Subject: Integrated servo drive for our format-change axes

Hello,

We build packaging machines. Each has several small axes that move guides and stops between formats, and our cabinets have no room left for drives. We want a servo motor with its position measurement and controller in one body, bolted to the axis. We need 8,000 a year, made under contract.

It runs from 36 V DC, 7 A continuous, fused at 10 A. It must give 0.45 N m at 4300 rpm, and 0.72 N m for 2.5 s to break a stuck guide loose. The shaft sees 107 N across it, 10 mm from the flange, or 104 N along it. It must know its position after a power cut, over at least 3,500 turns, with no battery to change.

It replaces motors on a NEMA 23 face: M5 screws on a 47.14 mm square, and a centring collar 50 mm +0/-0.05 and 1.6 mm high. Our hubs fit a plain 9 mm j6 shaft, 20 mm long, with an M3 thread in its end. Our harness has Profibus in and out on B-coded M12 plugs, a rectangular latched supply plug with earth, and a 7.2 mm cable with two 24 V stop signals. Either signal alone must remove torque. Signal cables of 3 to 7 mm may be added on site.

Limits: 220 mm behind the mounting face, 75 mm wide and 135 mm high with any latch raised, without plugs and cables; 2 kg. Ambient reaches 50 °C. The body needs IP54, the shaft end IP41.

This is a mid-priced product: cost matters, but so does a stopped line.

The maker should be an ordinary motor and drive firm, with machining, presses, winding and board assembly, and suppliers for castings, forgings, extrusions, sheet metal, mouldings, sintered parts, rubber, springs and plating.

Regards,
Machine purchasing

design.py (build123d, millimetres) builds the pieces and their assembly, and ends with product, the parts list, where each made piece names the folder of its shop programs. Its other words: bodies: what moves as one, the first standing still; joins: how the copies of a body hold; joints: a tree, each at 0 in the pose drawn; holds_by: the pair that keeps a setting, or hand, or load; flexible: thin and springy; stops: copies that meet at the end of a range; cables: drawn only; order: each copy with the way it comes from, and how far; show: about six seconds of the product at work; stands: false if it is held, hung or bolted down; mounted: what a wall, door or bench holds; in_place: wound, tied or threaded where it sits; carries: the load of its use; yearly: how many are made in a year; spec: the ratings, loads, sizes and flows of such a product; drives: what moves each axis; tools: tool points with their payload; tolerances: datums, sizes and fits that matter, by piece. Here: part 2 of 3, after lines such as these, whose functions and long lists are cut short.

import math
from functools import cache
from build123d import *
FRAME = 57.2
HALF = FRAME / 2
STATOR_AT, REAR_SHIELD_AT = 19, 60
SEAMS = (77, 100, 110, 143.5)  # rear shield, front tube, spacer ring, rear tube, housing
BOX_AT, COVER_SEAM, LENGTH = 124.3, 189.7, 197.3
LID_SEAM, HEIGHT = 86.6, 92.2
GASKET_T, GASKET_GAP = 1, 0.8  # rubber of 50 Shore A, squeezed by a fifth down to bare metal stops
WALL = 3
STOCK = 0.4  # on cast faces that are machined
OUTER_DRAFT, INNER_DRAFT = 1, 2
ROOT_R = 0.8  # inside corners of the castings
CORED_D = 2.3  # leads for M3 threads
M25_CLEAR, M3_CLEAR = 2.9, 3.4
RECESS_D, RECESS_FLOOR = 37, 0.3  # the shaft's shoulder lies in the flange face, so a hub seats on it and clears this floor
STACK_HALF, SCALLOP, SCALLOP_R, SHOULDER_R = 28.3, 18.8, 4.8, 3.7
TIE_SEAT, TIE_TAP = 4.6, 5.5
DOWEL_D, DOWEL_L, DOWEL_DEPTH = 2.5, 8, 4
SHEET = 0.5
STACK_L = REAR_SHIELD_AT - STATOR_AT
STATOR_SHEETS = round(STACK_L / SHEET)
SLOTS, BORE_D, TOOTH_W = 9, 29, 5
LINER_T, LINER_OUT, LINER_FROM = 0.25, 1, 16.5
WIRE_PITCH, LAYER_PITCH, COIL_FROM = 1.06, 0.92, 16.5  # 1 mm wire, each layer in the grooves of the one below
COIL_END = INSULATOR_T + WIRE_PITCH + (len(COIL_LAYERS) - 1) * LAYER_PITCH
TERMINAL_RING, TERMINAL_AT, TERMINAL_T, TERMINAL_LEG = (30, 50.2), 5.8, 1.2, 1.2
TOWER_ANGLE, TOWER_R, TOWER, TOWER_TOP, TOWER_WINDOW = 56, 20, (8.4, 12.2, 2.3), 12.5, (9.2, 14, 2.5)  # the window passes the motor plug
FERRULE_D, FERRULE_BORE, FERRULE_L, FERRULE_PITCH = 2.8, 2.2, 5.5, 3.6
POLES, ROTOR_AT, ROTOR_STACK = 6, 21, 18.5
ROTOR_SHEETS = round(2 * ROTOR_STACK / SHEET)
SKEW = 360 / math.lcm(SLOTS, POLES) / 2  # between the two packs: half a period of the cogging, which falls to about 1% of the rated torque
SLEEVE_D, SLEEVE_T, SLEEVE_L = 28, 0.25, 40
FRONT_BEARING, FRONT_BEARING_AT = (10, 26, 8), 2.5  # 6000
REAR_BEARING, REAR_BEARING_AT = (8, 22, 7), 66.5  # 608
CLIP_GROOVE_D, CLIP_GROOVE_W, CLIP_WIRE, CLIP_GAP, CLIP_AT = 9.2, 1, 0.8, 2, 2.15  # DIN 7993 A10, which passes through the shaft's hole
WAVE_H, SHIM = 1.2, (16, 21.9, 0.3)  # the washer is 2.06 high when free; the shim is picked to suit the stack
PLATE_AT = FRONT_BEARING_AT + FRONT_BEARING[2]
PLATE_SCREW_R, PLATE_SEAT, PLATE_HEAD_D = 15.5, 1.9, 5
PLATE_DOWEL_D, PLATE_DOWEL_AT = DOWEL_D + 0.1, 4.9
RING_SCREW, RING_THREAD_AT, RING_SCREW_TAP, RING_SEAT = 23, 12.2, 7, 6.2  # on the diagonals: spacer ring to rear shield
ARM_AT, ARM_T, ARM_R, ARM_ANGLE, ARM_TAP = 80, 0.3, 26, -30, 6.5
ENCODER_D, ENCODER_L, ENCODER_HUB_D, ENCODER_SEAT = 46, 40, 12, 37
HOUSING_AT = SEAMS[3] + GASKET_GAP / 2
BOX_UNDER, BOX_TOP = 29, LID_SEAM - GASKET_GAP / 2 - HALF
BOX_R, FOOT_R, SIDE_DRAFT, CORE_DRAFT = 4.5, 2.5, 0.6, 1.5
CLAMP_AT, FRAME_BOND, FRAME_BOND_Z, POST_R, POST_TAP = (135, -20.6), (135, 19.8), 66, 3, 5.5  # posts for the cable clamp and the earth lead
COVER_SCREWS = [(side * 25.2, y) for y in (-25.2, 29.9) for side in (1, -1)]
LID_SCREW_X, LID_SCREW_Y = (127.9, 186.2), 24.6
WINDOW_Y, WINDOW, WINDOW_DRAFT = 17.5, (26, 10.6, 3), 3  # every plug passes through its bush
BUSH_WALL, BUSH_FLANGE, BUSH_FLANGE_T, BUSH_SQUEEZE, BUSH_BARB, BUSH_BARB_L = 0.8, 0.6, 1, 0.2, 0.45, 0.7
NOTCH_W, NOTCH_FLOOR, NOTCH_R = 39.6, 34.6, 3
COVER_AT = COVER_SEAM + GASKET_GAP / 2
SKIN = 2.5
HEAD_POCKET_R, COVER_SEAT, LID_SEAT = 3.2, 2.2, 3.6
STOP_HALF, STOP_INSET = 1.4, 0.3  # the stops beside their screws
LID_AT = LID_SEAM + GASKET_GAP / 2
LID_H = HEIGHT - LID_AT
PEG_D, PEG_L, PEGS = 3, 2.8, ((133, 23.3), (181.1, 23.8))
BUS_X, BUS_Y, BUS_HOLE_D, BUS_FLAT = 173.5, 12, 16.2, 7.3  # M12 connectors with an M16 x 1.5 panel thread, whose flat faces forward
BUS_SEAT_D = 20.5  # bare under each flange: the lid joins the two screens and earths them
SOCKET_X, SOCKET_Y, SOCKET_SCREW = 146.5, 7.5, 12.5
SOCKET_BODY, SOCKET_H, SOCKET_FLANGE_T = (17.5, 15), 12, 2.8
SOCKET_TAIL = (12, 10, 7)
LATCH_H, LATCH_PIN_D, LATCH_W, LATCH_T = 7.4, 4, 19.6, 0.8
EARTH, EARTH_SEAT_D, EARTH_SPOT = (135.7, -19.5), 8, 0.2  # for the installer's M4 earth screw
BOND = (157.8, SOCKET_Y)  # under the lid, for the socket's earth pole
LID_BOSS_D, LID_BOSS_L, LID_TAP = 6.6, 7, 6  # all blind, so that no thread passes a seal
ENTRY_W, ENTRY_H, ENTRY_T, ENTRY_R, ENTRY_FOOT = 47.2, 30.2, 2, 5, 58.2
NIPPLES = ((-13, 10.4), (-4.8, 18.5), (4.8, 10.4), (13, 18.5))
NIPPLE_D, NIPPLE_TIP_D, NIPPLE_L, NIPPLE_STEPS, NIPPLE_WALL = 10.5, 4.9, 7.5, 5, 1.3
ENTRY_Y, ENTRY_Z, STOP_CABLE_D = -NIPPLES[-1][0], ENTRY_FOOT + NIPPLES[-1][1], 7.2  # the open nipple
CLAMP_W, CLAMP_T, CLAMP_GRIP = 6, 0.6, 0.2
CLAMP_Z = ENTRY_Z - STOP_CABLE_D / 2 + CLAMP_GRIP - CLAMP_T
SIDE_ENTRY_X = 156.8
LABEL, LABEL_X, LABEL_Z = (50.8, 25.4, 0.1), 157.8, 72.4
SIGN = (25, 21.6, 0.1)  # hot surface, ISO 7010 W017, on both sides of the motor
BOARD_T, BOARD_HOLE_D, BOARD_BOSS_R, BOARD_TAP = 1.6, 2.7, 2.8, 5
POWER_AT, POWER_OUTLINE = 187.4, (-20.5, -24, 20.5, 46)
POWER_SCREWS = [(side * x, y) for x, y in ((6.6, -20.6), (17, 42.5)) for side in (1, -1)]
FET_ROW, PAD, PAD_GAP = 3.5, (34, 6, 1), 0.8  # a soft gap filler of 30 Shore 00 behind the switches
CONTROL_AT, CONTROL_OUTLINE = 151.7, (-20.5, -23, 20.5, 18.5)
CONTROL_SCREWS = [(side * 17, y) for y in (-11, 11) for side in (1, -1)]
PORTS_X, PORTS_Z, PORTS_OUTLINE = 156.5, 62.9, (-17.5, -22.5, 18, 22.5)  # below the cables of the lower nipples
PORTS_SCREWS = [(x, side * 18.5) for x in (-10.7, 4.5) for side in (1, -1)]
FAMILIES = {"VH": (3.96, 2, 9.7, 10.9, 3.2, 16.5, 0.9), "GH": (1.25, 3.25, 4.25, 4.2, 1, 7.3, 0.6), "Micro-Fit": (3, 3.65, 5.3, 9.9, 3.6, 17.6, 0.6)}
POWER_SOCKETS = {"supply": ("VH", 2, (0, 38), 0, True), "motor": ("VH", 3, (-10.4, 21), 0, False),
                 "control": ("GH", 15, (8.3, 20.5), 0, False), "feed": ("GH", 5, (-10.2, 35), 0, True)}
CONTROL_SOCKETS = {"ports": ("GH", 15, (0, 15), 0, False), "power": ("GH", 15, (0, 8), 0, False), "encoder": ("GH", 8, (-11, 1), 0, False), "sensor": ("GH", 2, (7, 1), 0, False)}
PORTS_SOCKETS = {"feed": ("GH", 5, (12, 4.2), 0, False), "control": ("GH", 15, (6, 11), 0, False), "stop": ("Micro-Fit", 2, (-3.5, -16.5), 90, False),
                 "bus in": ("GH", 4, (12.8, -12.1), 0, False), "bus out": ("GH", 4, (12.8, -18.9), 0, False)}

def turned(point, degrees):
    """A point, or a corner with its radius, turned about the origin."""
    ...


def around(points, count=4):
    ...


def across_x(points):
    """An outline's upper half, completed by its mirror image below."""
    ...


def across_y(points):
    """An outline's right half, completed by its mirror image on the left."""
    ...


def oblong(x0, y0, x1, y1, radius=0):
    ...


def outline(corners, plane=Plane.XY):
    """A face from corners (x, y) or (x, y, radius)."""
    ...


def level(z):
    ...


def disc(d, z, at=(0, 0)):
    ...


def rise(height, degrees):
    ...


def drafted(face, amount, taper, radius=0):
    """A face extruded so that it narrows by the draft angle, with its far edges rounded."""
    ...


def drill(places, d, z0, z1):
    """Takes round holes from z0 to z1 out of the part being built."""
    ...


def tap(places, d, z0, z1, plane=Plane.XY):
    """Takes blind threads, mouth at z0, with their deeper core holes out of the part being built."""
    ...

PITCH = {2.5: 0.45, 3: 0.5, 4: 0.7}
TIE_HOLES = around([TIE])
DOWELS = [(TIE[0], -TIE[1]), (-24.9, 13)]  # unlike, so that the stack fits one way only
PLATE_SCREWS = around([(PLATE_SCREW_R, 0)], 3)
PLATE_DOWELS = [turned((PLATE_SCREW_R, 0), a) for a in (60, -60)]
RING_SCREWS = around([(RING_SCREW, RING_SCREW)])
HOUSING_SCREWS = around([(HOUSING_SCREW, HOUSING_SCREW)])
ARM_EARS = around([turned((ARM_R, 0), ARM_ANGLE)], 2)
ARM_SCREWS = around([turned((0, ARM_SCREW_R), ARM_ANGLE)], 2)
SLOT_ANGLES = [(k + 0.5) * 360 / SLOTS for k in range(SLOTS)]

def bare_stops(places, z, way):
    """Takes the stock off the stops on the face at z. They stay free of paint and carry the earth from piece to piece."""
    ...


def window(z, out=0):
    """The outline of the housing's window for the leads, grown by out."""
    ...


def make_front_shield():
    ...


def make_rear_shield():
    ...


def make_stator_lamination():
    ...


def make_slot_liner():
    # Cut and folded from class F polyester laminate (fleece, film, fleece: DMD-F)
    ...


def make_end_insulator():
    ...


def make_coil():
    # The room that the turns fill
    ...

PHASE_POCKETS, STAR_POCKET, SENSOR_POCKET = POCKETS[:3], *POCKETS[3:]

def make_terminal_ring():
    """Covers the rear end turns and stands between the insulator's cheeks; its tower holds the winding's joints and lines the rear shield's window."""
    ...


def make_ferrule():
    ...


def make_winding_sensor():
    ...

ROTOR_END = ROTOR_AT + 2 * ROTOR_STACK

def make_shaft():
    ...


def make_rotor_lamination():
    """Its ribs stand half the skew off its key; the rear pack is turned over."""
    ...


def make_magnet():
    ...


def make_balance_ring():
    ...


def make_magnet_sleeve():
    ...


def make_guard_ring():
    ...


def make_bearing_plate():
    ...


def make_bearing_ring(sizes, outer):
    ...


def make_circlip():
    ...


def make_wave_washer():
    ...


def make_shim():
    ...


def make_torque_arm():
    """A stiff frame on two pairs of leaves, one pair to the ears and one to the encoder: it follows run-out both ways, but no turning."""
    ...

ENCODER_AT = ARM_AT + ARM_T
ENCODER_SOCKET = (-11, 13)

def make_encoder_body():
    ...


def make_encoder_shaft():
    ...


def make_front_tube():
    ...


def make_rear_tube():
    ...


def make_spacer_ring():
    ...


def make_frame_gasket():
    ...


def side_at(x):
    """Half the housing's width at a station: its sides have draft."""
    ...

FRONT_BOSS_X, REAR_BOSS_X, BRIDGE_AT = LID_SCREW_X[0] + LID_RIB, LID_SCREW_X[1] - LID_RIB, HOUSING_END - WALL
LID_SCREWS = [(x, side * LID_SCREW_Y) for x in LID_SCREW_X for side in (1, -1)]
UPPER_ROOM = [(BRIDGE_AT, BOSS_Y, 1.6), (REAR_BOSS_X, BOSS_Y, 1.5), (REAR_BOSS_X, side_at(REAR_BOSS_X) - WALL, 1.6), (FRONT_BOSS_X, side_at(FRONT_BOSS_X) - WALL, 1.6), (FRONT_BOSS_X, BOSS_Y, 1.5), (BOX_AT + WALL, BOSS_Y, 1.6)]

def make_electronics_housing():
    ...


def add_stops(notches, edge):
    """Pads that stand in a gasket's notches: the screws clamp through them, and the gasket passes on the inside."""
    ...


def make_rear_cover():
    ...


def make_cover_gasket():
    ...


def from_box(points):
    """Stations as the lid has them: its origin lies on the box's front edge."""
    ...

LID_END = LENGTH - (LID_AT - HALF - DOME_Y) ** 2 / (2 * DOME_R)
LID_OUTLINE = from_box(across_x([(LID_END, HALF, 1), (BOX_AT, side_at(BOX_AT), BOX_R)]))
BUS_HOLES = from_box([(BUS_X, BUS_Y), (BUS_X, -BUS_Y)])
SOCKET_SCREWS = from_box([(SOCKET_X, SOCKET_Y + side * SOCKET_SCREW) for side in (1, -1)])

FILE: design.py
EARTH_HOLE, BOND_HOLE = from_box([EARTH, BOND])
LID_STOPS = from_box([(x + math.copysign(0.6, x - SIDE_ENTRY_X), y + math.copysign(1.6, y)) for x, y in LID_SCREWS])
LID_UNDER, LID_SEAT_D = LID_H - SKIN, 6
BOND_FACE = LID_UNDER - LID_BOSS_L + STOCK


def lid_notches(r, z=0):
    """A face round each of the lid's screws, running out over the edge."""
    (front, rear), y = LID_SCREW_X, LID_SCREW_Y
    return [outline([(px, side * py, pr) for px, py, pr in from_box(oblong(x0, y - r, x1, FRAME, r - 0.1))], level(z))
            for side in (1, -1) for x0, x1 in ((BOX_AT - HALF, front + r), (rear - r, rear + r))]


@cache
def lid_casting():
    (front, rear), y = LID_SCREW_X, LID_SCREW_Y
    pad, lean = HEAD_POCKET_R + 2, rise(LID_H, INNER_DRAFT)
    top = from_box(across_x([(LID_END - 0.9, HALF - lean, 1), (BOX_AT + lean, side_at(BOX_AT) - lean, BOX_R - lean)]))
    pocket = across_x([(BRIDGE_AT, y - pad, 1.2), (rear - pad - 1.5, y - pad + 1.5, 2), (rear - pad - 1.5, side_at(rear) - WALL, 1.2), (front + pad + 1.5, side_at(front) - WALL, 1.2),
                       (front + pad + 1.5, y - pad, 3), (BOX_AT + WALL, y - pad, 1.2)])
    (sx, sy), (w, d, _) = from_box([(SOCKET_X, SOCKET_Y)])[0], SOCKET_TAIL
    with BuildSketch(level(LID_H)) as hole:
        Circle(BUS_HOLE_D / 2 + 0.1)
        split(bisect_by=Plane.YZ.offset(-BUS_FLAT - 0.2))
    with BuildPart() as casting:
        loft([outline(LID_OUTLINE), outline(top, level(LID_H))], ruled=True)
        fillet(casting.faces().sort_by(Axis.Z)[-1].edges(), 0.7)
        add(drafted(outline(from_box(pocket)), LID_UNDER, 3, ROOT_R), mode=Mode.SUBTRACT)
        for notch in lid_notches(HEAD_POCKET_R, LID_H):
            add(drafted(notch, LID_SEAT + EARTH_SPOT - LID_H, INNER_DRAFT), mode=Mode.SUBTRACT)
        add_stops(lid_notches(STOP_HALF), LID_OUTLINE)
        for at in from_box(across_x(PEGS)):
            add(drafted(disc(PEG_D, 0, at), -PEG_L, 4))
        for at, boss_d, cored_d in (*((at, LID_BOSS_D, CORED_D) for at in SOCKET_SCREWS), (EARTH_HOLE, EARTH_SEAT_D - 0.4, 3)):
            add(drafted(disc(boss_d, LID_UNDER, at), -LID_BOSS_L, INNER_DRAFT))
            add(drafted(disc(cored_d, LID_H, at), -LID_TAP, INNER_DRAFT), mode=Mode.SUBTRACT)
        add(drafted(disc(LID_BOSS_D, LID_UNDER, BOND_HOLE), -LID_BOSS_L, INNER_DRAFT))
        add(drafted(disc(CORED_D, BOND_FACE - STOCK, BOND_HOLE), LID_TAP, INNER_DRAFT), mode=Mode.SUBTRACT)
        for at in BUS_HOLES:
            add(drafted(disc(BUS_SEAT_D - 1.5, LID_UNDER, at), -STOCK, 5))
            with Locations(at):
                add(drafted(hole.sketch.face(), -SKIN - STOCK, INNER_DRAFT), mode=Mode.SUBTRACT)
        add(drafted(outline(oblong(sx - w / 2 - 0.3, sy - d / 2 - 0.3, sx + w / 2 + 0.3, sy + d / 2 + 0.3, 1.5), level(LID_H)), -SKIN, 3), mode=Mode.SUBTRACT)
    return casting.part


def make_lid():
    with BuildPart() as lid:
        add(lid_casting())
        bare_stops(LID_STOPS, 0, -1)
        drill(from_box(LID_SCREWS), LID_SEAT_D, LID_SEAT, LID_SEAT + EARTH_SPOT)
        drill(from_box(LID_SCREWS), M3_CLEAR, -GASKET_GAP, LID_SEAT)
        drill(BUS_HOLES, BUS_SEAT_D, 0, LID_UNDER)
        tap(SOCKET_SCREWS, 3, LID_H, LID_H - LID_TAP)
        drill([EARTH_HOLE], EARTH_SEAT_D, LID_H - EARTH_SPOT, LID_H)
        tap([EARTH_HOLE], 4, LID_H - EARTH_SPOT, LID_H - LID_TAP)
        drill([BOND_HOLE], EARTH_SEAT_D, BOND_FACE - STOCK, BOND_FACE)
        tap([BOND_HOLE], 3, BOND_FACE, BOND_FACE + LID_TAP)
    return lid.part


def make_lid_gasket():
    with BuildPart() as gasket:
        extrude(outline(LID_OUTLINE), amount=GASKET_T)
        extrude([outline(from_box(across_x(UPPER_ROOM))), *lid_notches(STOP_HALF + 0.2)], amount=GASKET_T, mode=Mode.SUBTRACT)
    return gasket.part


NECK_TOP, NECK_FOOT = BOX_TOP + HALF - ENTRY_FOOT, NOTCH_FLOOR + HALF - ENTRY_FOOT
ENTRY_GROOVE, ENTRY_LIP, ENTRY_LIP_T = WALL + 0.3, 0.9, 1.4
NECK_WALL, NECK_SQUEEZE = 1.8, 0.3  # the neck seals in its notch and under the lid's gasket


def nipple_section(steps, hole):
    """A stepped cone, each step for a size of cable: closed at its tip, or cut open with a hole of that diameter."""
    pitch, fall = NIPPLE_L / NIPPLE_STEPS, (NIPPLE_D - NIPPLE_TIP_D) / 2 / (NIPPLE_STEPS - 1)
    outside = [p for k in range(steps) for p in ((NIPPLE_D / 2 - k * fall, ENTRY_T + k * pitch), (NIPPLE_D / 2 - k * fall - 0.15, ENTRY_T + (k + 1) * pitch))]
    tip = ENTRY_T + steps * pitch
    mouth = NIPPLE_D / 2 - NIPPLE_WALL - 0.3
    hollow = [(0, 0), (mouth, 0), (hole / 2, tip), (0, tip)] if hole else [(0, 0), (mouth, 0), (mouth, ENTRY_T - 0.6), (NIPPLE_TIP_D / 2 - NIPPLE_WALL, tip - NIPPLE_WALL), (0, tip - NIPPLE_WALL)]
    return [(0, ENTRY_T), *outside, (0, tip)], hollow


def cable_entry(opening=0):
    """A rubber plate with four nipples; its groove slides down over a notch in the box's wall."""
    lean = rise(NECK_TOP - NECK_FOOT, CORE_DRAFT)

    def neck(out):
        return across_y([(NOTCH_W / 2 - lean + out, NECK_FOOT - out, NOTCH_R + out), (NOTCH_W / 2 + out, NECK_TOP + min(out, NECK_SQUEEZE))])

    with BuildPart() as entry:
        extrude(outline(across_y([(ENTRY_W / 2, 0, ENTRY_R), (ENTRY_W / 2, ENTRY_H, 1)])), amount=ENTRY_T)
        fillet(entry.faces().sort_by(Axis.Z)[-1].edges(), 0.6)
        extrude(outline(neck(NECK_SQUEEZE)), amount=-ENTRY_GROOVE)
        extrude(outline(neck(ENTRY_LIP), level(-ENTRY_GROOVE)), amount=-ENTRY_LIP_T)
        add(drafted(outline(neck(-NECK_WALL), level(-ENTRY_GROOVE - ENTRY_LIP_T)), ENTRY_GROOVE + ENTRY_LIP_T, 1), mode=Mode.SUBTRACT)
        for at in NIPPLES:
            is_open = opening and at == NIPPLES[-1]
            cone, hollow = nipple_section(2, opening) if is_open else nipple_section(NIPPLE_STEPS, 0)
            with Locations(at):
                add(Solid.revolve(outline(cone, Plane.XZ), 360, Axis.Z))
                add(Solid.revolve(outline(hollow, Plane.XZ), 360, Axis.Z), mode=Mode.SUBTRACT)
    return entry.part


NIPPLE_GRIP = 0.2


def make_front_entry():
    # The installer cuts a nipple open at the step for the cable; here that one is moulded open
    return cable_entry(STOP_CABLE_D - 2 * NIPPLE_GRIP)


def make_side_entry():
    return cable_entry()


def make_lead_bush():
    with BuildPart() as bush:
        extrude(window(0, BUSH_FLANGE), amount=BUSH_FLANGE_T)
        add(drafted(window(0, BUSH_SQUEEZE), -WALL, WINDOW_DRAFT))
        add(drafted(window(-WALL, BUSH_BARB), -BUSH_BARB_L, 40))
        add(drafted(window(BUSH_FLANGE_T, -BUSH_WALL), -BUSH_FLANGE_T - WALL - BUSH_BARB_L, 1), mode=Mode.SUBTRACT)
    return bush.part


def flat_piece(sizes, radius):
    with BuildPart() as piece:
        with BuildSketch():
            RectangleRounded(*sizes[:2], radius)
        extrude(amount=sizes[2])
    return piece.part


def make_rating_label():
    return flat_piece(LABEL, 0.8)


def make_heat_sign():
    w, h, t = SIGN
    with BuildPart() as sign:
        extrude(outline([(-w / 2, -h / 2, 1.5), (w / 2, -h / 2, 1.5), (0, h / 2, 1.5)]), amount=t)
    return sign.part


def make_thermal_pad():
    return flat_piece(PAD, 1.5)


# ---------------------------------------------------------------- boards and their connectors

BOARD_R, PIN_HOLES = 1.5, {"VH": 1.7, "Micro-Fit": 1}
POST, POST_REACH, POST_TAIL = 1.14, 4, 3.4  # the bent posts of an angled VH header


def header_pins(family, poles, middle, turn, angled):
    """Where a header's poles pass through its board, from pole 1 on."""
    pitch, height = FAMILIES[family][0], FAMILIES[family][3]
    row = [turned(((k - (poles - 1) / 2) * pitch, (height / 2 + POST_REACH) * angled), turn + 180 * angled) for k in range(poles)]
    return [(middle[0] + x, middle[1] + y) for x, y in row]


def board(edges, screws, sockets):
    with BuildPart() as bare:
        extrude(outline(oblong(*edges, BOARD_R)), amount=BOARD_T)
        drill(screws, BOARD_HOLE_D, 0, BOARD_T)
        for socket in sockets.values():
            if socket[0] in PIN_HOLES:
                drill(header_pins(*socket), PIN_HOLES[socket[0]], 0, BOARD_T)
    return bare.part


def make_power_board():
    return board(POWER_OUTLINE, POWER_SCREWS, POWER_SOCKETS)


def make_control_board():
    return board(CONTROL_OUTLINE, CONTROL_SCREWS, CONTROL_SOCKETS)


def make_connection_board():
    return board(PORTS_OUTLINE, PORTS_SCREWS, PORTS_SOCKETS)


@cache
def make_socket(family, poles):
    """A shrouded header with a key slot in one wall and a window for the plug's latch in the other."""
    pitch, ends, depth, height, floor, _, wall = FAMILIES[family]
    w = (pitch * poles + ends) / 2
    with BuildPart() as socket:
        extrude(outline(oblong(-w, -depth / 2, w, depth / 2)), amount=height)
        extrude(outline(oblong(wall - w, wall - depth / 2, w - wall, depth / 2 - wall), level(floor)), amount=height, mode=Mode.SUBTRACT)
        extrude(outline(oblong(0.3, -depth / 2, 1.3, 0), level(floor + 1)), amount=height, mode=Mode.SUBTRACT)
        extrude(outline(oblong(-1.1, 0, 1.1, depth / 2), level(floor + 0.4)), amount=1.2, mode=Mode.SUBTRACT)
    return socket.part


def make_angled_socket(poles):
    pitch, _, depth, *_ = FAMILIES["VH"]
    h, foot = POST / 2, -depth / 2 - POST_TAIL
    post = [(h, 0), (-h, 0), (-h, h - POST_REACH, 0.4), (foot, h - POST_REACH), (foot, -h - POST_REACH), (h, -h - POST_REACH, 0.4 + POST)]
    with BuildPart() as socket:
        add(make_socket("VH", poles))
        extrude([outline(post, Plane.YZ.offset((k - (poles - 1) / 2) * pitch)) for k in range(poles)], amount=h, both=True)
    return socket.part


@cache
def make_plug(family, poles):
    pitch, ends, depth, height, floor, mated, wall = FAMILIES[family]
    w, d = (pitch * poles + ends) / 2 - wall - 0.05, depth / 2 - wall - 0.05
    with BuildPart() as plug:
        extrude(outline(oblong(-w, -d, w, d), level(floor)), amount=mated - floor)
        extrude(outline(oblong(0.4, -d - 0.4, 1.2, 0), level(floor + 1.2)), amount=mated - floor - 1.2)
        extrude(outline([(d, floor + 0.5), (d + 0.4, floor + 1.55), (d, floor + 1.55)], Plane.YZ), amount=1, both=True)
    return plug.part


def socket_place(family, poles, middle, turn, angled):
    depth, height = FAMILIES[family][2:4]
    lying = Pos(0, -height / 2, depth / 2) * Rot(-90, 0, 0) * Rot(0, 0, 180) if angled else Pos()
    return Pos(*middle, BOARD_T) * Rot(0, 0, turn) * lying


BLADES = [Pos(0, y, -SOCKET_TAIL[2]) for y in (-3.2, 0, 3.2)]  # minus, earth, plus


def make_supply_socket():
    (w, d), (tail_w, tail_d, tail_l) = SOCKET_BODY, SOCKET_TAIL
    with BuildPart() as socket:
        extrude(supply_flange(GASKET_GAP), amount=SOCKET_FLANGE_T - GASKET_GAP)
        extrude(outline(oblong(-w / 2, -d / 2, w / 2, d / 2, 1), level(SOCKET_FLANGE_T)), amount=SOCKET_H - SOCKET_FLANGE_T)
        extrude(outline(oblong(-tail_w / 2, -tail_d / 2, tail_w / 2, tail_d / 2, 1.2), level(GASKET_GAP)), amount=-tail_l - GASKET_GAP)
        with Locations((0, 0, LATCH_H)):
            Cylinder(LATCH_PIN_D / 2, 22.3, rotation=(0, 90, 0))
        extrude(outline(oblong(1.6 - w / 2, 1.6 - d / 2, w / 2 - 1.6, d / 2 - 1.6, 0.5), level(SOCKET_FLANGE_T)), amount=SOCKET_H, mode=Mode.SUBTRACT)
        drill([(0, SOCKET_SCREW), (0, -SOCKET_SCREW)], 3.2, 0, SOCKET_FLANGE_T)
        with Locations(*BLADES):
            add(make_supply_blade(), mode=Mode.SUBTRACT)
    return socket.part


def supply_flange(z):
    return outline(across_x([(11, 5.5, 2), (3.2, 16.6, 4), (-3.2, 16.6, 4), (-11, 5.5, 2)]), level(z))


def make_supply_seal():
    w, d, _ = SOCKET_TAIL
    with BuildPart() as seal:
        extrude(supply_flange(0), amount=GASKET_T)
        extrude(outline(oblong(-w / 2, -d / 2, w / 2, d / 2, 1.2)), amount=GASKET_T, mode=Mode.SUBTRACT)
        drill([(0, SOCKET_SCREW), (0, -SOCKET_SCREW)], 3.2, 0, GASKET_T)
    return seal.part


def make_supply_blade():
    with BuildPart() as blade:
        extrude(outline(across_y([(2.4, 0), (2.4, 16.5), (1.4, 17.5)]), Plane.XZ), amount=0.4, both=True)
    return blade.part


LATCH_TOP, LATCH_SWING, LATCH_CRANK = 8.2, 146, 1.1


def make_supply_latch():
    """The stainless stirrup that holds the supply plug; its pivot is the z axis."""
    cheek = [(2.2, 3), (-6.3, 5.9), (-6.9, LATCH_TOP), (-16.6, LATCH_TOP), (-17.2, 1), (-16.6, -LATCH_H, 2.3), (-11.6, -LATCH_H, 2.3), (-11, 3, 2.6), (-6.6, 3, 2), (-2.5, -1.5)]
    w, t = LATCH_W / 2, LATCH_T
    channel = across_y([(w, -LATCH_H), (w, LATCH_TOP, 2)]) + across_y([(w - t, -LATCH_H), (w - t, LATCH_TOP - t, 2 - t)])[::-1]
    crank = [(w, 0), (w, -2, 1.5), (w - LATCH_CRANK, -4.6, 1.5), (w, -LATCH_H)]
    strip = crank + [(x - t, *rest) for x, *rest in reversed(crank)]
    with BuildPart() as hooks:  # they are bent in above their tips, to snap over the plug
        extrude([outline([(side * x, *rest) for x, *rest in strip], Plane.ZY.offset(10)) for side in (1, -1)], amount=10)
        extrude(outline(cheek), amount=w, both=True, mode=Mode.INTERSECT)
    with BuildPart() as latch:
        with BuildSketch():
            add(outline(cheek))
            Circle(4.2)
            Circle(LATCH_PIN_D / 2 + 0.1, mode=Mode.SUBTRACT)
        extrude(amount=w, both=True)
        extrude(outline(channel, Plane.ZY), amount=20, both=True, mode=Mode.INTERSECT)
        extrude(outline(oblong(-20, -LATCH_H, -10, 0)), amount=w, both=True, mode=Mode.SUBTRACT)
        add(hooks.part)
        thumb = [(-15, LATCH_TOP - t), (-15, LATCH_TOP), (-16.3, LATCH_TOP), (-19.8, LATCH_TOP + 2.4), (-20.3, LATCH_TOP + 1.8), (-16.6, LATCH_TOP - t)]
        extrude(outline(thumb), amount=5.5, both=True)
    return latch.part


BUS_NUT_T, BUS_THREAD_L, BUS_OUT_L, BUS_IN_L = 2.8, 4.4, 12.2, 15.5
BUS_FLANGE_T, BUS_TAIL, BUS_RING, BUS_GROOVE = 3, 9, (16.5, 1), (1.25, 0.8)  # under the lid, with an O-ring squeezed by a fifth
BUS_PINS = [(0, 0), *around([turned((2.75, 0), 45)])]


def bus_shell(front):
    """The flange and M16 thread that both bus connectors have, about the lid's top face; front is the rest."""
    with BuildPart() as shell:
        revolve(outline([(5.2, -SKIN - BUS_TAIL), (7, -SKIN - BUS_TAIL), (7, -SKIN - BUS_FLANGE_T), (10, -SKIN - BUS_FLANGE_T), (10, -SKIN), (8, -SKIN), (8, BUS_THREAD_L - 0.5), *front], Plane.XZ), Axis.Z)
        revolve(outline(oblong(BUS_RING[0] / 2, -SKIN - BUS_GROOVE[1], BUS_RING[0] / 2 + BUS_GROOVE[0], -SKIN), Plane.XZ), Axis.Z, mode=Mode.SUBTRACT)
        extrude(outline(oblong(-BUS_HOLE_D, -BUS_HOLE_D, -BUS_FLAT, BUS_HOLE_D), level(-SKIN)), amount=SKIN + BUS_IN_L, mode=Mode.SUBTRACT)
    return shell.part


def make_bus_in_shell():
    crests = [p for k in range(8) for p in ((5.5, 7 + k), (6, 7.5 + k))]
    return bus_shell([(7.2, BUS_THREAD_L - 0.1), (8, BUS_THREAD_L + 0.6), (7.2, BUS_THREAD_L + 1.4), (5.5, BUS_THREAD_L + 1.4), *crests, (5.6, BUS_IN_L), (5.2, BUS_IN_L)])


def make_bus_out_shell():
    return bus_shell([(7.2, BUS_THREAD_L), (7.2, BUS_OUT_L - 0.3), (6.9, BUS_OUT_L), (6, BUS_OUT_L), (6, 3), (5.2, 3)])


def make_bus_in_insert():
    with BuildPart() as insert:
        revolve(outline([(0, -SKIN - BUS_TAIL), (5.2, -SKIN - BUS_TAIL), (5.2, BUS_IN_L), (5.5, BUS_IN_L), (5.5, 17, 0.3), (4.3, 17), (4.3, 7), (0, 7)], Plane.XZ), Axis.Z)
        for at in BUS_PINS:
            extrude(disc(1, 7, at), amount=7)
    return insert.part


def make_bus_out_insert():
    with BuildPart() as insert:
        revolve(outline([(0, -SKIN - BUS_TAIL), (5.2, -SKIN - BUS_TAIL), (5.2, 3), (4.1, 3), (4.1, BUS_OUT_L + 1, 0.4), (0, BUS_OUT_L + 1)], Plane.XZ), Axis.Z)
        drill(BUS_PINS, 1.2, 5, BUS_OUT_L + 1)
    return insert.part


def make_bus_ring():
    with BuildPart() as ring:
        Torus(sum(BUS_RING) / 2, BUS_RING[1] / 2)
    return ring.part


def make_bus_nut():
    with BuildPart() as nut:
        with BuildSketch():
            RegularPolygon(9, 6, major_radius=False)
        extrude(amount=BUS_NUT_T)
        revolve(outline([(8, 0), (10.4, 0), (10.4, BUS_NUT_T - 0.7), (9.1, BUS_NUT_T), (8, BUS_NUT_T)], Plane.XZ), Axis.Z, mode=Mode.INTERSECT)
    return nut.part


def make_bus_cap():
    d, h = 16, 6.6
    with BuildPart() as cap:
        revolve(outline([(0, 2), (4.4, 2), (4.4, -6), (6, -6), (6, 0), (d / 2, 0), (d / 2, h, 0.6), (0, h)], Plane.XZ), Axis.Z)
        drill(around([(d / 2 + 0.1, 0)], 36), 0.8, 0, h)
        extrude(outline(oblong(-0.7, -4.5, 0.7, 4.5), level(h)), amount=-1.5, mode=Mode.SUBTRACT)
    return cap.part


# ---------------------------------------------------------------- standard parts

def shank(d, length):
    return [(0, -length), (0.38 * d, -length), (d / 2, 0.12 * d - length), (d / 2, 0)]


@cache
def make_socket_screw(d, length, head_d, head_h, key, radius=0.25):
    with BuildPart() as screw:
        revolve(outline([*shank(d, length), (head_d / 2, 0), (head_d / 2, head_h, radius), (0, head_h)], Plane.XZ), Axis.Z)
        with BuildSketch(level(head_h)):
            RegularPolygon(key / 2, 6, major_radius=False)
        extrude(amount=-0.55 * head_h, mode=Mode.SUBTRACT)
    return screw.part


@cache
def make_pan_screw(d, length):
    head_d, head_h = {2.5: (5, 2.1), 3: (5.6, 2.4)}[d]
    with BuildPart() as screw:
        revolve(outline([*shank(d, length), (head_d / 2, 0), (head_d / 2, head_h, 0.55 * head_h), (0, head_h)], Plane.XZ), Axis.Z)
        for turn in (0, 90):
            extrude(outline([turned(p, turn) for p in oblong(-0.5 * d, -0.11 * d, 0.5 * d, 0.11 * d)], level(head_h)), amount=-0.55 * head_h, mode=Mode.SUBTRACT)
    return screw.part


def make_dowel():
    with BuildPart() as pin:
        extrude(disc(DOWEL_D, 0), amount=DOWEL_L)
        chamfer(pin.edges().filter_by(GeomType.CIRCLE), 0.25)
    return pin.part


TAG_HOLE_D, TAG_D, TAG_T, TAG_W, TAG_BEND, TAG_EYE, TAG_EYE_D = 3.2, 5.5, 0.3, 3, 4.5, 6, 1.4
TAG_TAIL = Pos(TAG_BEND, 0, 0) * Rot(0, -45, 0)


def make_earth_tag():
    with BuildPart() as tag:
        with BuildSketch():
            Circle(TAG_D / 2)
            Rectangle(TAG_BEND, TAG_W, align=(Align.MIN, Align.CENTER))
            Circle(TAG_HOLE_D / 2, mode=Mode.SUBTRACT)
        extrude(amount=TAG_T)
        with BuildSketch(Plane(TAG_TAIL)):
            Rectangle(TAG_EYE, TAG_W, align=(Align.MIN, Align.CENTER))
            with Locations((TAG_EYE, 0)):
                Circle(TAG_W / 2)
                Circle(TAG_EYE_D / 2, mode=Mode.SUBTRACT)
        extrude(amount=TAG_T)
    return tag.part


def make_cable_clamp():
    """A P-clip, drawn shut on the cable; its origin lies on the post, under the screw."""
    r, reach = STOP_CABLE_D / 2 - CLAMP_GRIP, ENTRY_Y - CLAMP_AT[1]
    with BuildPart() as clamp:
        with BuildSketch(Plane.YZ):
            with Locations((reach, r + CLAMP_T)):
                Circle(r + CLAMP_T)
            add(outline(oblong(-POST_R, 0, reach, 2 * CLAMP_T)))
            with Locations((reach, r + CLAMP_T)):
                Circle(r, mode=Mode.SUBTRACT)
        extrude(amount=CLAMP_W / 2, both=True)
        drill([(0, 0)], TAG_HOLE_D, 0, 2 * CLAMP_T)
    return clamp.part


# ---------------------------------------------------------------- places

def axial(x, at=(0, 0), turn=0):
    """On the shaft's axis at station x, or beside it: z runs rearward and y up."""
    return Plane((x, 0, HALF), x_dir=(0, 1, 0), z_dir=(1, 0, 0)).location * Pos(*at) * Rot(0, 0, turn)


FLIP = Rot(180, 0, 0)
POWER_PLACE = axial(POWER_AT) * Rot(0, 180, 0)
CONTROL_PLACE = axial(CONTROL_AT)
PORTS_PLACE = Pos(PORTS_X, 0, PORTS_Z)
SOCKET_PLACE = Pos(SOCKET_X, SOCKET_Y, HEIGHT)
BUS_IN_PLACE, BUS_OUT_PLACE = Pos(BUS_X, BUS_Y, HEIGHT), Pos(BUS_X, -BUS_Y, HEIGHT)
ON_POWER, ON_CONTROL, ON_PORTS = ({name: place * socket_place(*socket) for name, socket in sockets.items()}
                                  for place, sockets in ((POWER_PLACE, POWER_SOCKETS), (CONTROL_PLACE, CONTROL_SOCKETS), (PORTS_PLACE, PORTS_SOCKETS)))
ON_ENCODER = axial(ENCODER_AT + ENCODER_L, ENCODER_SOCKET, 40)
BOND_PLACE = Pos(*BOND, LID_AT + BOND_FACE) * Rot(0, 0, 90) * FLIP
FRAME_BOND_PLACE, CLAMP_PLACE = Pos(*FRAME_BOND, FRAME_BOND_Z), Pos(*CLAMP_AT, CLAMP_Z)
SENSOR_TOOTH = 2 * 360 / SLOTS
SENSOR_AT, SENSOR_R = REAR_SHIELD_AT + COIL_END, COIL_FROM + 3.2 * WIRE_PITCH
PACK_SHEETS = ROTOR_SHEETS // 2

if __name__ == "__main__":
    stator_sheet, rotor_sheet, liner, insulator, coil = make_stator_lamination(), make_rotor_lamination(), make_slot_liner(), make_end_insulator(), make_coil()
    magnet, ring, dowel, gasket, nut, blade = make_magnet(), make_balance_ring(), make_dowel(), make_frame_gasket(), make_bus_nut(), make_supply_blade()
    ferrule, tag = make_ferrule(), make_earth_tag()
    assembly = Compound(children=[
        axial(0) * make_front_shield(),  # Front shield-1
        axial(REAR_SHIELD_AT) * make_rear_shield(),  # Rear shield-1
        *[axial(STATOR_AT + k * SHEET) * stator_sheet for k in range(STATOR_SHEETS)],  # Stator lamination
        *[axial(STATOR_AT - LINER_OUT, turn=a) * liner for a in SLOT_ANGLES],  # Slot liner
        axial(STATOR_AT) * FLIP * insulator,  # End insulator-1
        axial(REAR_SHIELD_AT) * insulator,  # End insulator-2
        *[axial(STATOR_AT + STACK_L / 2, turn=k * 360 / SLOTS) * coil for k in range(SLOTS)],  # Coil
        axial(SENSOR_AT, turn=SENSOR_TOOTH) * Pos(SENSOR_R, 0) * Rot(0, 0, 90) * make_winding_sensor(),  # Winding sensor-1
        axial(REAR_SHIELD_AT) * make_terminal_ring(),  # Terminal ring-1

        *[axial(REAR_SHIELD_AT + TOWER_TOP - FERRULE_L, at) * ferrule for at in (*PHASE_POCKETS, STAR_POCKET)],  # Ferrule
        *[axial(x, at) * dowel for x in (STATOR_AT - DOWEL_DEPTH, REAR_SHIELD_AT + DOWEL_DEPTH - DOWEL_L) for at in DOWELS],  # Dowel
        *[axial(PLATE_DOWEL_AT, at) * dowel for at in PLATE_DOWELS],  # Dowel
        *[axial(TIE_SEAT, at) * FLIP * make_socket_screw(3, 60, 5.5, 3, 2.5) for at in TIE_HOLES],  # Tie screw
        axial(0) * make_shaft(),  # Shaft-1
        *[axial(ROTOR_AT + k * SHEET) * rotor_sheet for k in range(PACK_SHEETS)],  # Rotor lamination
        *[axial(ROTOR_AT + ROTOR_STACK + (k + 1) * SHEET) * FLIP * rotor_sheet for k in range(PACK_SHEETS)],  # Rotor lamination
        *[axial(x, turn=k * 360 / POLES + way * SKEW / 2) * magnet for x, way in ((ROTOR_AT, 1), (ROTOR_AT + ROTOR_STACK, -1)) for k in range(POLES)],  # Rotor magnet
        axial(ROTOR_AT) * FLIP * ring,  # Balance ring-1
        axial(ROTOR_END) * ring,  # Balance ring-2
        axial(ROTOR_AT + ROTOR_STACK - SLEEVE_L / 2) * make_magnet_sleeve(),  # Magnet sleeve-1
        axial(FRONT_BEARING_AT) * make_bearing_ring(FRONT_BEARING, False),  # Front bearing inner-1
        axial(FRONT_BEARING_AT) * make_bearing_ring(FRONT_BEARING, True),  # Front bearing outer-1
        axial(REAR_BEARING_AT) * make_bearing_ring(REAR_BEARING, False),  # Rear bearing inner-1
        axial(REAR_BEARING_AT) * make_bearing_ring(REAR_BEARING, True),  # Rear bearing outer-1
        axial(CLIP_AT) * make_circlip(),  # Circlip-1
        axial(RECESS_FLOOR) * make_guard_ring(),  # Guard ring-1
        axial(REAR_BEARING_AT + REAR_BEARING[2]) * make_wave_washer(),  # Wave washer-1
        axial(REAR_BEARING_AT + REAR_BEARING[2] + WAVE_H) * make_shim(),  # Shim-1
        axial(PLATE_AT) * make_bearing_plate(),  # Bearing plate-1
        *[axial(PLATE_SEAT, at) * FLIP * make_socket_screw(2.5, 12, 4.7, 1.5, 1.5, 1.2) for at in PLATE_SCREWS],  # Plate screw
        axial(ARM_AT) * make_torque_arm(),  # Torque arm-1
        axial(ENCODER_AT) * make_encoder_body(),  # Encoder body-1
        axial(ENCODER_AT) * make_encoder_shaft(),  # Encoder shaft-1
        axial(ENCODER_AT + ENCODER_SEAT) * make_socket_screw(3, 35, 5.5, 3, 2.5),  # Encoder screw-1
        *[axial(ARM_AT, at) * FLIP * make_pan_screw(2.5, 4) for at in ARM_SCREWS],  # Arm screw
        *[axial(ENCODER_AT, at) * make_socket_screw(2.5, 6, 4.5, 2.5, 2) for at in ARM_EARS],  # Ear screw
        *[axial(x - GASKET_T / 2) * gasket for x in SEAMS],  # Frame gasket
        axial(SEAMS[0] + GASKET_GAP / 2) * make_front_tube(),  # Front tube-1
        axial(SEAMS[1] + GASKET_GAP / 2) * make_spacer_ring(),  # Spacer ring-1
        *[axial(SEAMS[1] + GASKET_GAP / 2 + RING_SEAT, at) * make_socket_screw(3, 40, 5.5, 3, 2.5) for at in RING_SCREWS],  # Ring screw
        axial(SEAMS[2] + GASKET_GAP / 2) * make_rear_tube(),  # Rear tube-1
        axial(HOUSING_AT) * make_electronics_housing(),  # Electronics housing-1
        *[axial(HOUSING_AT + WALL, at) * make_socket_screw(3, 45, 5.5, 3, 2.5) for at in HOUSING_SCREWS],  # Housing screw
        axial(HOUSING_AT + WALL, (0, WINDOW_Y)) * make_lead_bush(),  # Lead bush-1
        CONTROL_PLACE * make_control_board(),  # Control board-1
        POWER_PLACE * make_power_board(),  # Power board-1
        PORTS_PLACE * make_connection_board(),  # Connection board-1
        *[CONTROL_PLACE * Pos(*at, BOARD_T) * make_pan_screw(2.5, 6) for at in CONTROL_SCREWS],  # Board screw
        *[POWER_PLACE * Pos(*at, BOARD_T) * make_pan_screw(2.5, 6) for at in POWER_SCREWS],  # Board screw
        *[PORTS_PLACE * Pos(*at, BOARD_T) * make_pan_screw(2.5, 5) for at in PORTS_SCREWS],  # Deck screw
        ON_POWER["supply"] * make_angled_socket(2),  # Power header-1
        ON_POWER["supply"] * make_plug("VH", 2),  # Power plug-1
        ON_POWER["motor"] * make_socket("VH", 3),  # Motor header-1
        ON_POWER["motor"] * make_plug("VH", 3),  # Motor plug-1
        ON_CONTROL["sensor"] * make_socket("GH", 2),  # Pair header-1
        ON_CONTROL["sensor"] * make_plug("GH", 2),  # Pair plug-1
        ON_PORTS["stop"] * make_socket("Micro-Fit", 2),  # Stop header-1
        ON_PORTS["stop"] * make_plug("Micro-Fit", 2),  # Stop plug-1
        *[place * make_socket("GH", 5) for place in (ON_POWER["feed"], ON_PORTS["feed"])],  # Feed header
        *[place * make_plug("GH", 5) for place in (ON_POWER["feed"], ON_PORTS["feed"])],  # Feed plug
        *[place * make_socket("GH", 15) for place in (ON_POWER["control"], ON_CONTROL["power"], ON_CONTROL["ports"], ON_PORTS["control"])],  # Ribbon header
        *[place * make_plug("GH", 15) for place in (ON_POWER["control"], ON_CONTROL["power"], ON_CONTROL["ports"], ON_PORTS["control"])],  # Ribbon plug
        ON_CONTROL["encoder"] * make_socket("GH", 8),  # Feedback header-1
        ON_ENCODER * make_socket("GH", 8),  # Encoder socket-1
        *[place * make_plug("GH", 8) for place in (ON_CONTROL["encoder"], ON_ENCODER)],  # Feedback plug
        *[ON_PORTS[name] * make_socket("GH", 4) for name in ("bus in", "bus out")],  # Bus header
        *[ON_PORTS[name] * make_plug("GH", 4) for name in ("bus in", "bus out")],  # Bus plug
        axial(POWER_AT - (PAD[2] - PAD_GAP) / 2, (0, FET_ROW)) * make_thermal_pad(),  # Thermal pad-1
        axial(COVER_SEAM - GASKET_T / 2) * make_cover_gasket(),  # Cover gasket-1
        axial(COVER_AT) * make_rear_cover(),  # Rear cover-1
        *[axial(COVER_AT + COVER_SEAT, at) * make_pan_screw(3, 8) for at in COVER_SCREWS],  # Cover screw
        Pos(BOX_AT, 0, ENTRY_FOOT) * Rot(0, 0, -90) * Rot(90, 0, 0) * make_front_entry(),  # Front entry-1
        CLAMP_PLACE * make_cable_clamp(),  # Cable clamp-1
        CLAMP_PLACE * Pos(0, 0, 2 * CLAMP_T) * make_pan_screw(3, 6),  # Clamp screw-1
        Pos(SIDE_ENTRY_X, side_at(SIDE_ENTRY_X), ENTRY_FOOT) * Rot(0, 0, 180 + SIDE_DRAFT) * Rot(90, 0, 0) * make_side_entry(),  # Side entry-1
        Pos(BOX_AT, 0, LID_SEAM - GASKET_T / 2) * make_lid_gasket(),  # Lid gasket-1
        Pos(BOX_AT, 0, LID_AT) * make_lid(),  # Lid-1
        *[Pos(*at, LID_AT + LID_SEAT) * make_pan_screw(3, 10) for at in LID_SCREWS],  # Lid screw
        SOCKET_PLACE * make_supply_socket(),  # Supply socket-1
        SOCKET_PLACE * Pos(0, 0, (GASKET_GAP - GASKET_T) / 2) * make_supply_seal(),  # Supply seal-1
        *[SOCKET_PLACE * place * blade for place in BLADES],  # Supply blade
        SOCKET_PLACE * Pos(0, 0, LATCH_H - HALF) * axial(0) * make_supply_latch(),  # Supply latch-1
        *[SOCKET_PLACE * Pos(0, side * SOCKET_SCREW, SOCKET_FLANGE_T) * make_pan_screw(3, 8) for side in (1, -1)],  # Socket screw
        *[place * tag for place in (BOND_PLACE, FRAME_BOND_PLACE)],  # Earth tag
        *[place * Pos(0, 0, TAG_T) * make_pan_screw(3, 5) for place in (BOND_PLACE, FRAME_BOND_PLACE)],  # Earth screw
        BUS_IN_PLACE * make_bus_in_shell(),  # Bus in shell-1
        BUS_IN_PLACE * make_bus_in_insert(),  # Bus in insert-1
        BUS_OUT_PLACE * make_bus_out_shell(),  # Bus out shell-1
        BUS_OUT_PLACE * make_bus_out_insert(),  # Bus out insert-1
        *[place * Pos(0, 0, -SKIN - BUS_GROOVE[1] / 2) * make_bus_ring() for place in (BUS_IN_PLACE, BUS_OUT_PLACE)],  # Bus ring
        *[place * Rot(0, 0, 30) * nut for place in (BUS_IN_PLACE, BUS_OUT_PLACE)],  # Bus nut
        BUS_OUT_PLACE * Pos(0, 0, BUS_OUT_L) * make_bus_cap(),  # Bus cap-1
        Pos(LABEL_X, -side_at(LABEL_X), LABEL_Z) * Rot(0, 0, -SIDE_DRAFT) * Rot(90, 0, 0) * make_rating_label(),  # Rating label-1
        *[Pos(STATOR_AT + STACK_L / 2, 0, HALF) * Rot(0, 0, turn) * Pos(0, -STACK_HALF, 0) * Rot(90, 0, 0) * make_heat_sign() for turn in (0, 180)],  # Heat sign
    ])


def copies(name, count, first=1):
    return [f"{name}-{k}" for k in range(first, first + count)]


def made(folder, material, finish, **more):
    return {"folder": folder, "material": material, "finish": finish, **more}


def unit(name, material, finish, grams, *threads):
    return {"bought": name, "material": material, "finish": finish, "grams": grams, **({"threads": list(threads)} if threads else {})}


def thread(d, at, z0, z1, pitch=None, male=False):
    return {"male": male, "d": d, "pitch": pitch or PITCH[d], "from": [*at, z0], "to": [*at, z1]}


def connector(family, poles, part, grams):
    rating = {"VH": "3.96 mm, 10 A", "GH": "1.25 mm, 1 A", "Micro-Fit": "3 mm, 5 A, for 0.14 to 0.6 mm2"}[family]
    return unit(f"wire-to-board connector {part}, {poles} poles, {rating}, keyed, with latch (type {family})", "PA6", "white plastic", grams)


def put(names, way, travel):
    return {"put": [names] if isinstance(names, str) else list(names), "from": list(way), "travel": travel}


def plug_in(name, place, travel=7):
    return put(name, Plane(place).z_dir, travel)


def lead(d, finish, *points):
    return {"d": d, "finish": finish, "through": [["frame", list(at), list(way)] for at, way in points]}


def mouth(place, family, across=0, way=1):
    """Where a wire leaves a plug (way 1) or enters it (way -1), and its direction."""
    return (place * Pos(across, 0, FAMILIES[family][5])).position, Plane(place).z_dir * way


def pole(place, socket, k):
    """Where the wire for pole k enters a plug, and its direction."""
    family, poles = socket[:2]
    return mouth(place, family, (k - (poles + 1) / 2) * FAMILIES[family][0], -1)


def along(*points):
    """The points of a loop between its first and last, each heading from the one before it toward the one after."""
    spots = [Vector(p) for p in points]
    return [(at, (after - before).normalized()) for before, at, after in zip(spots, spots[1:], spots[2:])]


def loop(d, finish, start, points, end):
    return lead(d, finish, *start, *along(start[-1][0], *points, end[0]), end)


def beside(x, at):
    """A point beside the shaft, heading rearward."""
    return (x, at[0], HALF + at[1]), REARWARD


def past_encoder(pocket, lane, across):
    """From the terminal ring along the top of the tubes and through the housing's window."""
    return [beside(REAR_SHIELD_AT + TOWER_TOP, pocket), *(beside(x, lane) for x in (ENCODER_AT + 1.5, ENCODER_AT + ENCODER_L)),
            *(beside(x, (across, LEAD_Y)) for x in (HOUSING_AT - 3, CONTROL_AT))]


def on_stator(x, radius, angle, way=1):
    """A point on a circle about the shaft, and the way round it."""
    (y, z), (dy, dz) = turned((radius, 0), angle), turned((0, way), angle)
    return (x, y, HALF + z), (0, dy, dz)


def jumper(first, last, lane):
    """The winding's own wire from one coil to another, laid round the front end turns in one of three lanes."""
    start, end = first * 360 / SLOTS + 4, last * 360 / SLOTS - 4
    run = [on_stator(STATOR_AT - COIL_END - 1 - 1.1 * (lane // 2), COIL_TOP_R + 1.1 * (1 + lane % 2), start + (end - start) * k / 4) for k in (1, 2, 3)]
    return lead(1, "copper", on_stator(STATOR_AT - COIL_END, COIL_TOP_R, start), *run, on_stator(STATOR_AT - COIL_END, COIL_TOP_R, end))


def tail(coil, radius, last, pocket):
    """An end of a phase: from its coil, under the terminal ring as far as the angle last, and up into its ferrule."""
    start = coil * 360 / SLOTS
    way, steps = math.copysign(1, last - start), math.ceil(abs(last - start) / 30)
    run = [on_stator(REAR_SHIELD_AT + COIL_END + 0.7, radius, start + (last - start) * k / steps, way) for k in range(1, steps + 1)]
    return lead(1, "copper", on_stator(REAR_SHIELD_AT + COIL_END, max(radius, COIL_TOP_R - 1), start, way), *run, beside(REAR_SHIELD_AT + TOWER_TOP - FERRULE_L, pocket))


def phase_lead(k, colour):
    """Its slack lies in an S under the motor plug."""
    dy = 2 * (1 - k)
    slack = [(158, 11.5 + 1.5 * dy, 49), (162, 16.5 + dy, 40.5), (163, 17 + dy, 31), (169, 16 + dy, 26), (177, 14.5 + dy, 27), (180, 13 + dy, 32.5),
             (176, 12 + dy, 37.5), (168, 11.2 + 1.3 * dy, 38), (163.5, 10.6 + 1.7 * dy, 43.5)]
    return loop(1.9, colour, past_encoder(PHASE_POCKETS[k], PHASE_LANES[k], 7.5 + dy), slack, pole(ON_POWER["motor"], POWER_SOCKETS["motor"], k + 1))


def sensor_lead(k):
    dy = 0.7 * k
    pocket = (SENSOR_POCKET[0] + dy - 0.35, SENSOR_POCKET[1])
    start = [on_stator(SENSOR_AT + 0.6, SENSOR_R - 0.35 + dy, SENSOR_TOOTH - 6, -1), beside(REAR_SHIELD_AT + TERMINAL_AT + TERMINAL_T, pocket)]
    lane, out = (6.3 + dy, 22.9), ((ARM_AT - 4, 5.5 + dy, HALF + 19), (0.6, -0.2, 1))
    first, *rest = past_encoder(pocket, lane, 2.9 + dy)
    return loop(0.6, "white plastic", [*start, first, out, *rest], [(160, 2.9 + dy, 48), (165, 3.2 + dy, 41), (165.5, 4.5 + dy, 33)], pole(ON_CONTROL["sensor"], CONTROL_SOCKETS["sensor"], k + 1))


def supply_lead(blade, k, colour):
    """From a blade of the supply socket in a loop through the front of the box, and between the bus connectors to its plug."""
    x, y, z = (SOCKET_PLACE * blade).position
    end = pole(ON_POWER["supply"], POWER_SOCKETS["supply"], k)
    side = math.copysign(1, y - SOCKET_Y)
    slack = [(x - 4, y + 2, z - 5.5), (137 - side, 10 + 2.5 * side, 78.5), (133 - 1.2 * side, 3, 78.5), (138, -2 - 1.3 * side, 78), (150, -1 - 1.3 * side, 79.5),
             (163, -1.3 * side, 82), (175.5, -1.7 * side, 83.5)]
    return loop(2, colour, [((x, y, z), DOWN)], slack, end)


def tag_eye(place, way):
    return (place * TAG_TAIL * Pos(TAG_EYE, 0)).position, way


FORWARD, REARWARD, UP, DOWN = (-1, 0, 0), (1, 0, 0), (0, 0, 1), (0, 0, -1)
BLACK, GREY = "#23282b paint", "#6f716d paint"
ENCODER = "absolute multiturn encoder 46 x 40, sine and cosine, 4096 turns, hollow shaft 6, 7 to 12 V, 130 mA"
SUPPLY = "rectangular panel connector, 2 poles and earth, 16 A, with seal (type STASEI 200)"
BUS_IN, BUS_OUT = (f"Profibus panel {kind}, M12 x 1, B-coded, M16 x 1.5 rear fixing with a flat, with pigtail, 60 V, 4 A" for kind in ("plug", "socket"))
STATOR, ROTOR, MAGNETS = copies("Stator lamination", STATOR_SHEETS), copies("Rotor lamination", ROTOR_SHEETS), copies("Rotor magnet", 2 * POLES)
LINERS, COILS = copies("Slot liner", SLOTS), copies("Coil", SLOTS)
HEADERS = {"Control board-1": ["Pair header-1", "Ribbon header-2", "Ribbon header-3", "Feedback header-1"],
           "Power board-1": ["Power header-1", "Motor header-1", "Ribbon header-1", "Feed header-1"],
           "Connection board-1": ["Feed header-2", "Stop header-1", "Ribbon header-4", "Bus header-1", "Bus header-2"]}
LOCKED = {"Shaft-1": ["Encoder screw-1"], "Bearing plate-1": copies("Plate screw", 3), "Encoder body-1": copies("Arm screw", 2), "Spacer ring-1": copies("Housing screw", 4),
          "Rear shield-1": [*copies("Tie screw", 4), *copies("Ear screw", 2), *copies("Ring screw", 4)], "Bus in shell-1": ["Bus nut-1"], "Bus out shell-1": ["Bus nut-2"],
          "Lid-1": ["Earth screw-1"], "Electronics housing-1": ["Earth screw-2"]}
PACKS = {"stator pack": STATOR, "front pack": ROTOR[:PACK_SHEETS], "rear pack": ROTOR[PACK_SHEETS:]}
RIBBON_D = 3.4  # 15 wires, gathered to a bundle between their plugs
COIL_TOP_R = COIL_FROM + 3.5 * WIRE_PITCH
PHASE_LANES, LEAD_Y = ((13, 21.2), (11.1, 22.2), (9.2, 23)), 20.5  # beside the encoder, and over the control board
BUS_TAIL_Z = HEIGHT - SKIN - BUS_TAIL

product = {
    "name": "Integrated servo drive, 57 mm, 36 V, 0.45 N m",
    "yearly": 8000,
    "pieces": {
        "Front shield": made("front_shield", "aluminium A380", BLACK),  # flange face, collar and seats are masked and stay bright
        "Rear shield": made("rear_shield", "aluminium A380", BLACK),
        "Stator lamination": made("stator_lamination", "electrical steel M400-50A", BLACK),  # only the outside is painted, once the stack is bonded
        "Slot liner": made("slot_liner", "PET", "white plastic"),
        "End insulator": made("end_insulator", "PA6-GF30", "#d9d2bd plastic"),
        "Terminal ring": made("terminal_ring", "PA6-GF30", "#d9d2bd plastic"),
        "Shaft": made("shaft", "steel C45", "bright steel"),
        "Rotor lamination": made("rotor_lamination", "electrical steel M400-50A", "grey steel"),
        "Balance ring": made("balance_ring", "brass C360", "brass"),
        "Magnet sleeve": made("magnet_sleeve", "stainless steel 304", "stainless steel"),
        "Bearing plate": made("bearing_plate", "steel DC01", "zinc steel"),
        "Guard ring": made("guard_ring", "brass C360", "brass"),
        "Torque arm": made("torque_arm", "stainless spring steel 301", "stainless steel"),
        "Front tube": made("front_tube", "aluminium 6063-T6", BLACK),
        "Spacer ring": made("spacer_ring", "aluminium A380", BLACK),
        "Rear tube": made("rear_tube", "aluminium 6063-T6", BLACK),
        "Frame gasket": made("frame_gasket", "rubber FKM", "black rubber"),  # the motor may reach 110 C
        "Electronics housing": made("electronics_housing", "aluminium A380", "#8a908f aluminium"),
        "Rear cover": made("rear_cover", "aluminium A380", GREY),
        "Cover gasket": made("cover_gasket", "rubber NBR", "black rubber"),
        "Lid": made("lid", "aluminium A380", GREY),
        "Lid gasket": made("lid_gasket", "rubber NBR", "black rubber"),
        "Front entry": made("front_entry", "rubber EPDM", "black rubber"),
        "Side entry": made("side_entry", "rubber EPDM", "black rubber"),
        "Lead bush": made("lead_bush", "rubber EPDM", "black rubber"),
        "Thermal pad": made("thermal_pad", "silicone", "#8fa3c4 plastic"),
        "Rating label": made("rating_label", "PET", "white plastic"),
        "Heat sign": made("heat_sign", "PET", "#f0b800 plastic"),  # film and adhesive for 150 C
        "Power board": made("power_board", "FR4", "green"),
        "Control board": made("control_board", "FR4", "green"),
        "Connection board": made("connection_board", "FR4", "green"),
        "Coil": unit("enamelled copper wire 1.0, class F, 16 turns of stator winding", "copper", "copper", 12),
        "Ferrule": unit("solder ferrule 2.8 x 2.2 x 5.5, tinned copper", "copper", "tinned", 0.1),
        "Winding sensor": unit("NTC temperature sensor 10k, 155 C", "epoxy", "blue plastic", 0.1),
        "Rotor magnet": unit("arc magnet NdFeB N38SH, 27.4 x 22.4 x 18.5, 45 degrees, magnetised parallel", "neodymium", "nickel", 3.4),
        "Front bearing inner": {"bought": "BEARING 6000"}, "Front bearing outer": {"bought": "BEARING 6000"},
        "Rear bearing inner": {"bought": "BEARING 608"}, "Rear bearing outer": {"bought": "BEARING 608"},
        "Circlip": {**unit("round wire snap ring DIN 7993 A10, wire 0.8, groove 9.2", "spring steel", "blackened spring steel", 0.12), "flexible": True},
        "Wave washer": {**unit("wave spring washer for bearing 608, 21.6 x 17.8 x 0.3, 30 N", "spring steel", "bright steel", 0.28), "flexible": True},
        "Shim": unit("shim ring 16 x 22 x 0.3, steel, DIN 988", "steel", "bright steel", 0.4),
        "Encoder body": unit(ENCODER, "aluminium", "aluminium", 100, *(thread(2.5, at, 0, 5.5) for at in ARM_SCREWS)),
        "Encoder shaft": unit(ENCODER, "stainless steel", "stainless steel", 25),
        "Encoder socket": unit(ENCODER, "PA6", "white plastic", 0.3),
        "Supply socket": unit(SUPPLY, "PA6-GF30", "#8b8a85 plastic", 5),
        "Supply seal": unit(SUPPLY, "rubber NBR", "black rubber", 0.3),
        "Supply blade": unit(SUPPLY, "brass", "tin", 0.5),
        "Supply latch": {**unit("safety clip for rectangular connector, stainless 0.8 (type STASI 2)", "stainless steel", "nickel", 3.8), "flexible": True},
        "Bus in shell": unit(BUS_IN, "brass, nickel plated", "nickel", 17, thread(16, (0, 0), -SKIN, BUS_THREAD_L, 1.5, True)),
        "Bus in insert": unit(BUS_IN, "PA6", "black plastic", 3),
        "Bus out shell": unit(BUS_OUT, "brass, nickel plated", "nickel", 17, thread(16, (0, 0), -SKIN, BUS_THREAD_L, 1.5, True), thread(12, (0, 0), 3, BUS_OUT_L, 1)),
        "Bus out insert": unit(BUS_OUT, "PA6", "black plastic", 3),
        "Bus ring": {"bought": "ORING 16.5x1"},
        "Bus nut": unit("panel nut M16 x 1.5, 18 across flats", "brass, nickel plated", "nickel", 1.9, thread(16, (0, 0), 0, BUS_NUT_T, 1.5)),
        "Bus cap": unit("screw cap for M12 socket, knurled", "PA6", "black plastic", 1.7, thread(12, (0, 0), -6, 0, 1, True)),
        "Earth tag": unit("solder tag M3 with locking teeth, tail bent up 45 deg", "brass, tinned", "tinned", 0.1),
        "Cable clamp": {**unit("cable clamp, P-clip for 7 mm cable, steel 6 x 0.6, M3", "steel", "zinc steel", 1), "flexible": True},
        "Power header": connector("VH", 2, "angled header", 1), "Power plug": connector("VH", 2, "plug", 0.9),
        "Motor header": connector("VH", 3, "header", 1.2), "Motor plug": connector("VH", 3, "plug", 1.3),
        "Pair header": connector("GH", 2, "header", 0.1), "Pair plug": connector("GH", 2, "plug", 0.1),
        "Stop header": connector("Micro-Fit", 2, "header", 0.6), "Stop plug": connector("Micro-Fit", 2, "plug", 0.6),
        "Feed header": connector("GH", 5, "header", 0.2), "Feed plug": connector("GH", 5, "plug", 0.2),
        "Bus header": connector("GH", 4, "header", 0.2), "Bus plug": connector("GH", 4, "plug", 0.2),
        "Feedback header": connector("GH", 8, "header", 0.3), "Feedback plug": connector("GH", 8, "plug", 0.3),
        "Ribbon header": connector("GH", 15, "header", 0.5), "Ribbon plug": connector("GH", 15, "plug", 0.5),
        "Dowel": {"bought": "ISO2338 2.5x8"},
        "Tie screw": {"bought": "ISO4762 M3x60", "finish": "zinc steel"},
        "Ring screw": {"bought": "ISO4762 M3x40"},
        "Housing screw": {"bought": "ISO4762 M3x45"},
        "Encoder screw": {"bought": "ISO4762 M3x35"},
        "Plate screw": {"bought": "ISO7380 M2.5x12", "finish": "blackened steel"},
        "Ear screw": {"bought": "ISO4762 M2.5x6"},
        "Arm screw": {"bought": "ISO7045 M2.5x4"},
        "Board screw": {"bought": "ISO7045 M2.5x6"},
        "Deck screw": {"bought": "ISO7045 M2.5x5"},
        "Cover screw": {"bought": "ISO7045 M3x8"},
        "Lid screw": {"bought": "ISO7045 M3x10"},
        "Socket screw": {"bought": "ISO7045 M3x8"},
        "Earth screw": {"bought": "ISO7045 M3x5"},
        "Clamp screw": {"bought": "ISO7045 M3x6"},
    },
